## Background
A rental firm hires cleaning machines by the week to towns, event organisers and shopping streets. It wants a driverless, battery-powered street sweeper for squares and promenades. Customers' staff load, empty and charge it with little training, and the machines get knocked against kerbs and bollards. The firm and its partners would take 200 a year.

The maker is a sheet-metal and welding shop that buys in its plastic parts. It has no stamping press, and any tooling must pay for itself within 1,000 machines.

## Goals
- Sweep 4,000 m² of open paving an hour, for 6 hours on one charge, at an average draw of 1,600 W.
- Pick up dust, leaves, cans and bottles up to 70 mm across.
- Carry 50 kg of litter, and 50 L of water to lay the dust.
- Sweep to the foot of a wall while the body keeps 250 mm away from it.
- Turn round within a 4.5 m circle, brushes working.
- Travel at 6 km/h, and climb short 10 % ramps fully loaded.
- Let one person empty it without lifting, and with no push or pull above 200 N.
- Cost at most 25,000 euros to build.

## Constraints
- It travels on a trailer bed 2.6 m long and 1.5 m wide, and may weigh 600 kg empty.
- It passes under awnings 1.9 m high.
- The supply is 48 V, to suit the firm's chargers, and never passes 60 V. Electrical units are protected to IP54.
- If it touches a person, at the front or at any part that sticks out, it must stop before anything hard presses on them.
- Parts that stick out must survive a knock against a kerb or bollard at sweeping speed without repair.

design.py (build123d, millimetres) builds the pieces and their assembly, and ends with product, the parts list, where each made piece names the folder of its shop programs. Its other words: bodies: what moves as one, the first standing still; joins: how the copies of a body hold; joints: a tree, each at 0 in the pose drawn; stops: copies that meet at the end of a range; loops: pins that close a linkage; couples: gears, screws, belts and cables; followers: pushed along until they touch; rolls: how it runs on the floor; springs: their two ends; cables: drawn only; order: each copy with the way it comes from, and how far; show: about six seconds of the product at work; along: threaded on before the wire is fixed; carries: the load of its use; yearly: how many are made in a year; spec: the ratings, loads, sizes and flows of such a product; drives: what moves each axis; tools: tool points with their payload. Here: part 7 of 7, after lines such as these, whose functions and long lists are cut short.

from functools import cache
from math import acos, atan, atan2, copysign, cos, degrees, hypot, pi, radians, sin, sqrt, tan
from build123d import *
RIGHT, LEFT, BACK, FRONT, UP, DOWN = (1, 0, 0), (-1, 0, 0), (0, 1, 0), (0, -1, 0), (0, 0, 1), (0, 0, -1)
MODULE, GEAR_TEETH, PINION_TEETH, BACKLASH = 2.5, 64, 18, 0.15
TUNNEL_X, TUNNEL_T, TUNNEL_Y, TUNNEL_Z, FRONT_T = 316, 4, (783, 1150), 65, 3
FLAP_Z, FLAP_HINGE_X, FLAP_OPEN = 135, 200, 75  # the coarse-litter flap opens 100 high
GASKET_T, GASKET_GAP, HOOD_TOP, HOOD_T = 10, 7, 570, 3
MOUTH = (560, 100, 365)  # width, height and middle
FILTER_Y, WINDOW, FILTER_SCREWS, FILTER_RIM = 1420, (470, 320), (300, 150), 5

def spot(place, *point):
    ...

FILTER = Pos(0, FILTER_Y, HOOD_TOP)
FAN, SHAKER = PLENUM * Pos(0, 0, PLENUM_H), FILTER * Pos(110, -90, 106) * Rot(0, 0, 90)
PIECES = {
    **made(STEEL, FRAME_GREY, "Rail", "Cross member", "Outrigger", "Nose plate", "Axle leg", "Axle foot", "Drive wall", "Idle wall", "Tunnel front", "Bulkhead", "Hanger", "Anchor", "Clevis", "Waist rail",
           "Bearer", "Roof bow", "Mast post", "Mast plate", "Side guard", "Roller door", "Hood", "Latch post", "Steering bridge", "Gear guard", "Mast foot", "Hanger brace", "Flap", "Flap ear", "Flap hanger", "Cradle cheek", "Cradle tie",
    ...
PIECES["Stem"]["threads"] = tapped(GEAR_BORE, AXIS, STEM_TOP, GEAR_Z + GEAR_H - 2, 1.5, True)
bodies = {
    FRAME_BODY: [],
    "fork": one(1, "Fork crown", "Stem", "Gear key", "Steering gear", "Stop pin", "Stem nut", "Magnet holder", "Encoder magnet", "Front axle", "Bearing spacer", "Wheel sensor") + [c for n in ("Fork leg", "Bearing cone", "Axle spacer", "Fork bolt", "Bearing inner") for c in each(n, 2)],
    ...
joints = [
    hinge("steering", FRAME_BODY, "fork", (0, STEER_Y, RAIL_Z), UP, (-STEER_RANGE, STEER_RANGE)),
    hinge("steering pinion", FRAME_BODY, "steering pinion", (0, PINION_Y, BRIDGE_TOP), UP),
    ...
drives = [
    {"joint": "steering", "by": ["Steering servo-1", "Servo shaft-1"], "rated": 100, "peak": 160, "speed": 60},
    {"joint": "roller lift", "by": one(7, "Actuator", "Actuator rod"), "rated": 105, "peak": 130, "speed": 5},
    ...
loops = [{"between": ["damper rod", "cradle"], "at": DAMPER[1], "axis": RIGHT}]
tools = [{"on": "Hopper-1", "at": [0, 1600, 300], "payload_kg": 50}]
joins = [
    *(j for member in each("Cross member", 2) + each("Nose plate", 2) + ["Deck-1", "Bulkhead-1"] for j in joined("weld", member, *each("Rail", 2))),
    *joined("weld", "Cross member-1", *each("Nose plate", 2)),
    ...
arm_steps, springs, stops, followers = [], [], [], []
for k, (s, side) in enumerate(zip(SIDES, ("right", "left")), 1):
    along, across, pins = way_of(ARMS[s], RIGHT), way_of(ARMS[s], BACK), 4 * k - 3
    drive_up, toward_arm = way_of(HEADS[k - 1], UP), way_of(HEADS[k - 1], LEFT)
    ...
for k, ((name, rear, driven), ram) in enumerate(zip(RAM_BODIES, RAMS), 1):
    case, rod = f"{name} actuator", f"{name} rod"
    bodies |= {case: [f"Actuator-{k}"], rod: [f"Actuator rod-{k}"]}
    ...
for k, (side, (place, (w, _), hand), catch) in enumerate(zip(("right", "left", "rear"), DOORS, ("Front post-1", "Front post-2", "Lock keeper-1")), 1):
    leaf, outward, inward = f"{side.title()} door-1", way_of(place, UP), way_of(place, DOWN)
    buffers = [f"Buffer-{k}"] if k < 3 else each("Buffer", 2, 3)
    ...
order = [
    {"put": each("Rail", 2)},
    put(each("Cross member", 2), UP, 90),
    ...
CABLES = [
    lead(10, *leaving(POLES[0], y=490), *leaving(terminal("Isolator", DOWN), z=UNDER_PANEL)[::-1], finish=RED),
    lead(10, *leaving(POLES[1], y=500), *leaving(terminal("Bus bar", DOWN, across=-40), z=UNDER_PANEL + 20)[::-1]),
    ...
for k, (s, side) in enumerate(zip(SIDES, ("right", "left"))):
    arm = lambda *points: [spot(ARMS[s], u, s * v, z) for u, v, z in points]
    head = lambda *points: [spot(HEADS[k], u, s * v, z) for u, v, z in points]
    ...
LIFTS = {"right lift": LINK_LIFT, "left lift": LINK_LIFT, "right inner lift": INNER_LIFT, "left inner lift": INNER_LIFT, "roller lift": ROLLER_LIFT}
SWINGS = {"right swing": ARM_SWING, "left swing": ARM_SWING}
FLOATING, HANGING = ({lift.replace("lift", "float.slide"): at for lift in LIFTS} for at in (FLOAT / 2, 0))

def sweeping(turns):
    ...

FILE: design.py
product = {
    "name": "Autonomous street sweeper",
    "yearly": 200,
    "pieces": PIECES,
    "bodies": bodies,
    "joins": joins,
    "joints": joints,
    "loops": loops,
    "stops": stops,
    "springs": springs,
    "followers": followers,
    "couples": [
        {"follows": "steering pinion", "drive": "steering", "ratio": -GEAR_TEETH / PINION_TEETH, "between": ["Pinion-1", "Steering gear-1"]},
        {"follows": "roller motor", "drive": "roller", "between": ["Motor pulley-1", "Roller pulley-1"], "belt": "Belt-1"},
    ],
    "drives": drives,
    "tools": tools,
    "rolls": {"along": FRONT, "wheels": [["front wheel", "Tyre-1"], ["right rear wheel", "Tyre-2"], ["left rear wheel", "Tyre-3"]]},
    "cables": CABLES,
    "order": order,
    "show": [
        {"light": True, "move": {"roll": 700, "flap": FLAP_OPEN, **FLOATING, **sweeping(2)}, "seconds": 2, "steady": True},
        {"move": {"steering": 45, "flap": 0, **SWINGS, **sweeping(3)}, "seconds": 1.2},
        {"move": {"steering": -45, **LIFTS, **HANGING, **sweeping(4)}, "seconds": 1.2},
        {"move": {"steering": 0, **dict.fromkeys([*LIFTS, *SWINGS], 0), **FLOATING, **sweeping(5)}, "seconds": 1.2},
        {"move": {"roll": 1200, **sweeping(6)}, "seconds": 1.2, "steady": True},
    ],
    "carries": [{"on": ["Hopper-1"], "newtons": 500}, {"on": ["Tank-1"], "newtons": 570}],
    "spec": {
        "grams": 450000,
        "volts": 48,
        "watts": 1600,  # on average while it sweeps
        "ip": 54,  # of each electric unit and of the board's cover; the body itself is vented
        "run_hours": 6,
        "flows": [
            {"of": "air", "bar": 0.006, "in": [0, TUNNEL_Y[1] + 2, MOUTH[2]], "out": [0, FILTER_Y, HOOD_TOP - 1], "bore": 80},
            {"of": "air", "bar": 0.006, "in": spot(FILTER, -100, 0, 135), "out": spot(FAN, 75, 225, 60), "bore": 25},
        ],
    },
}
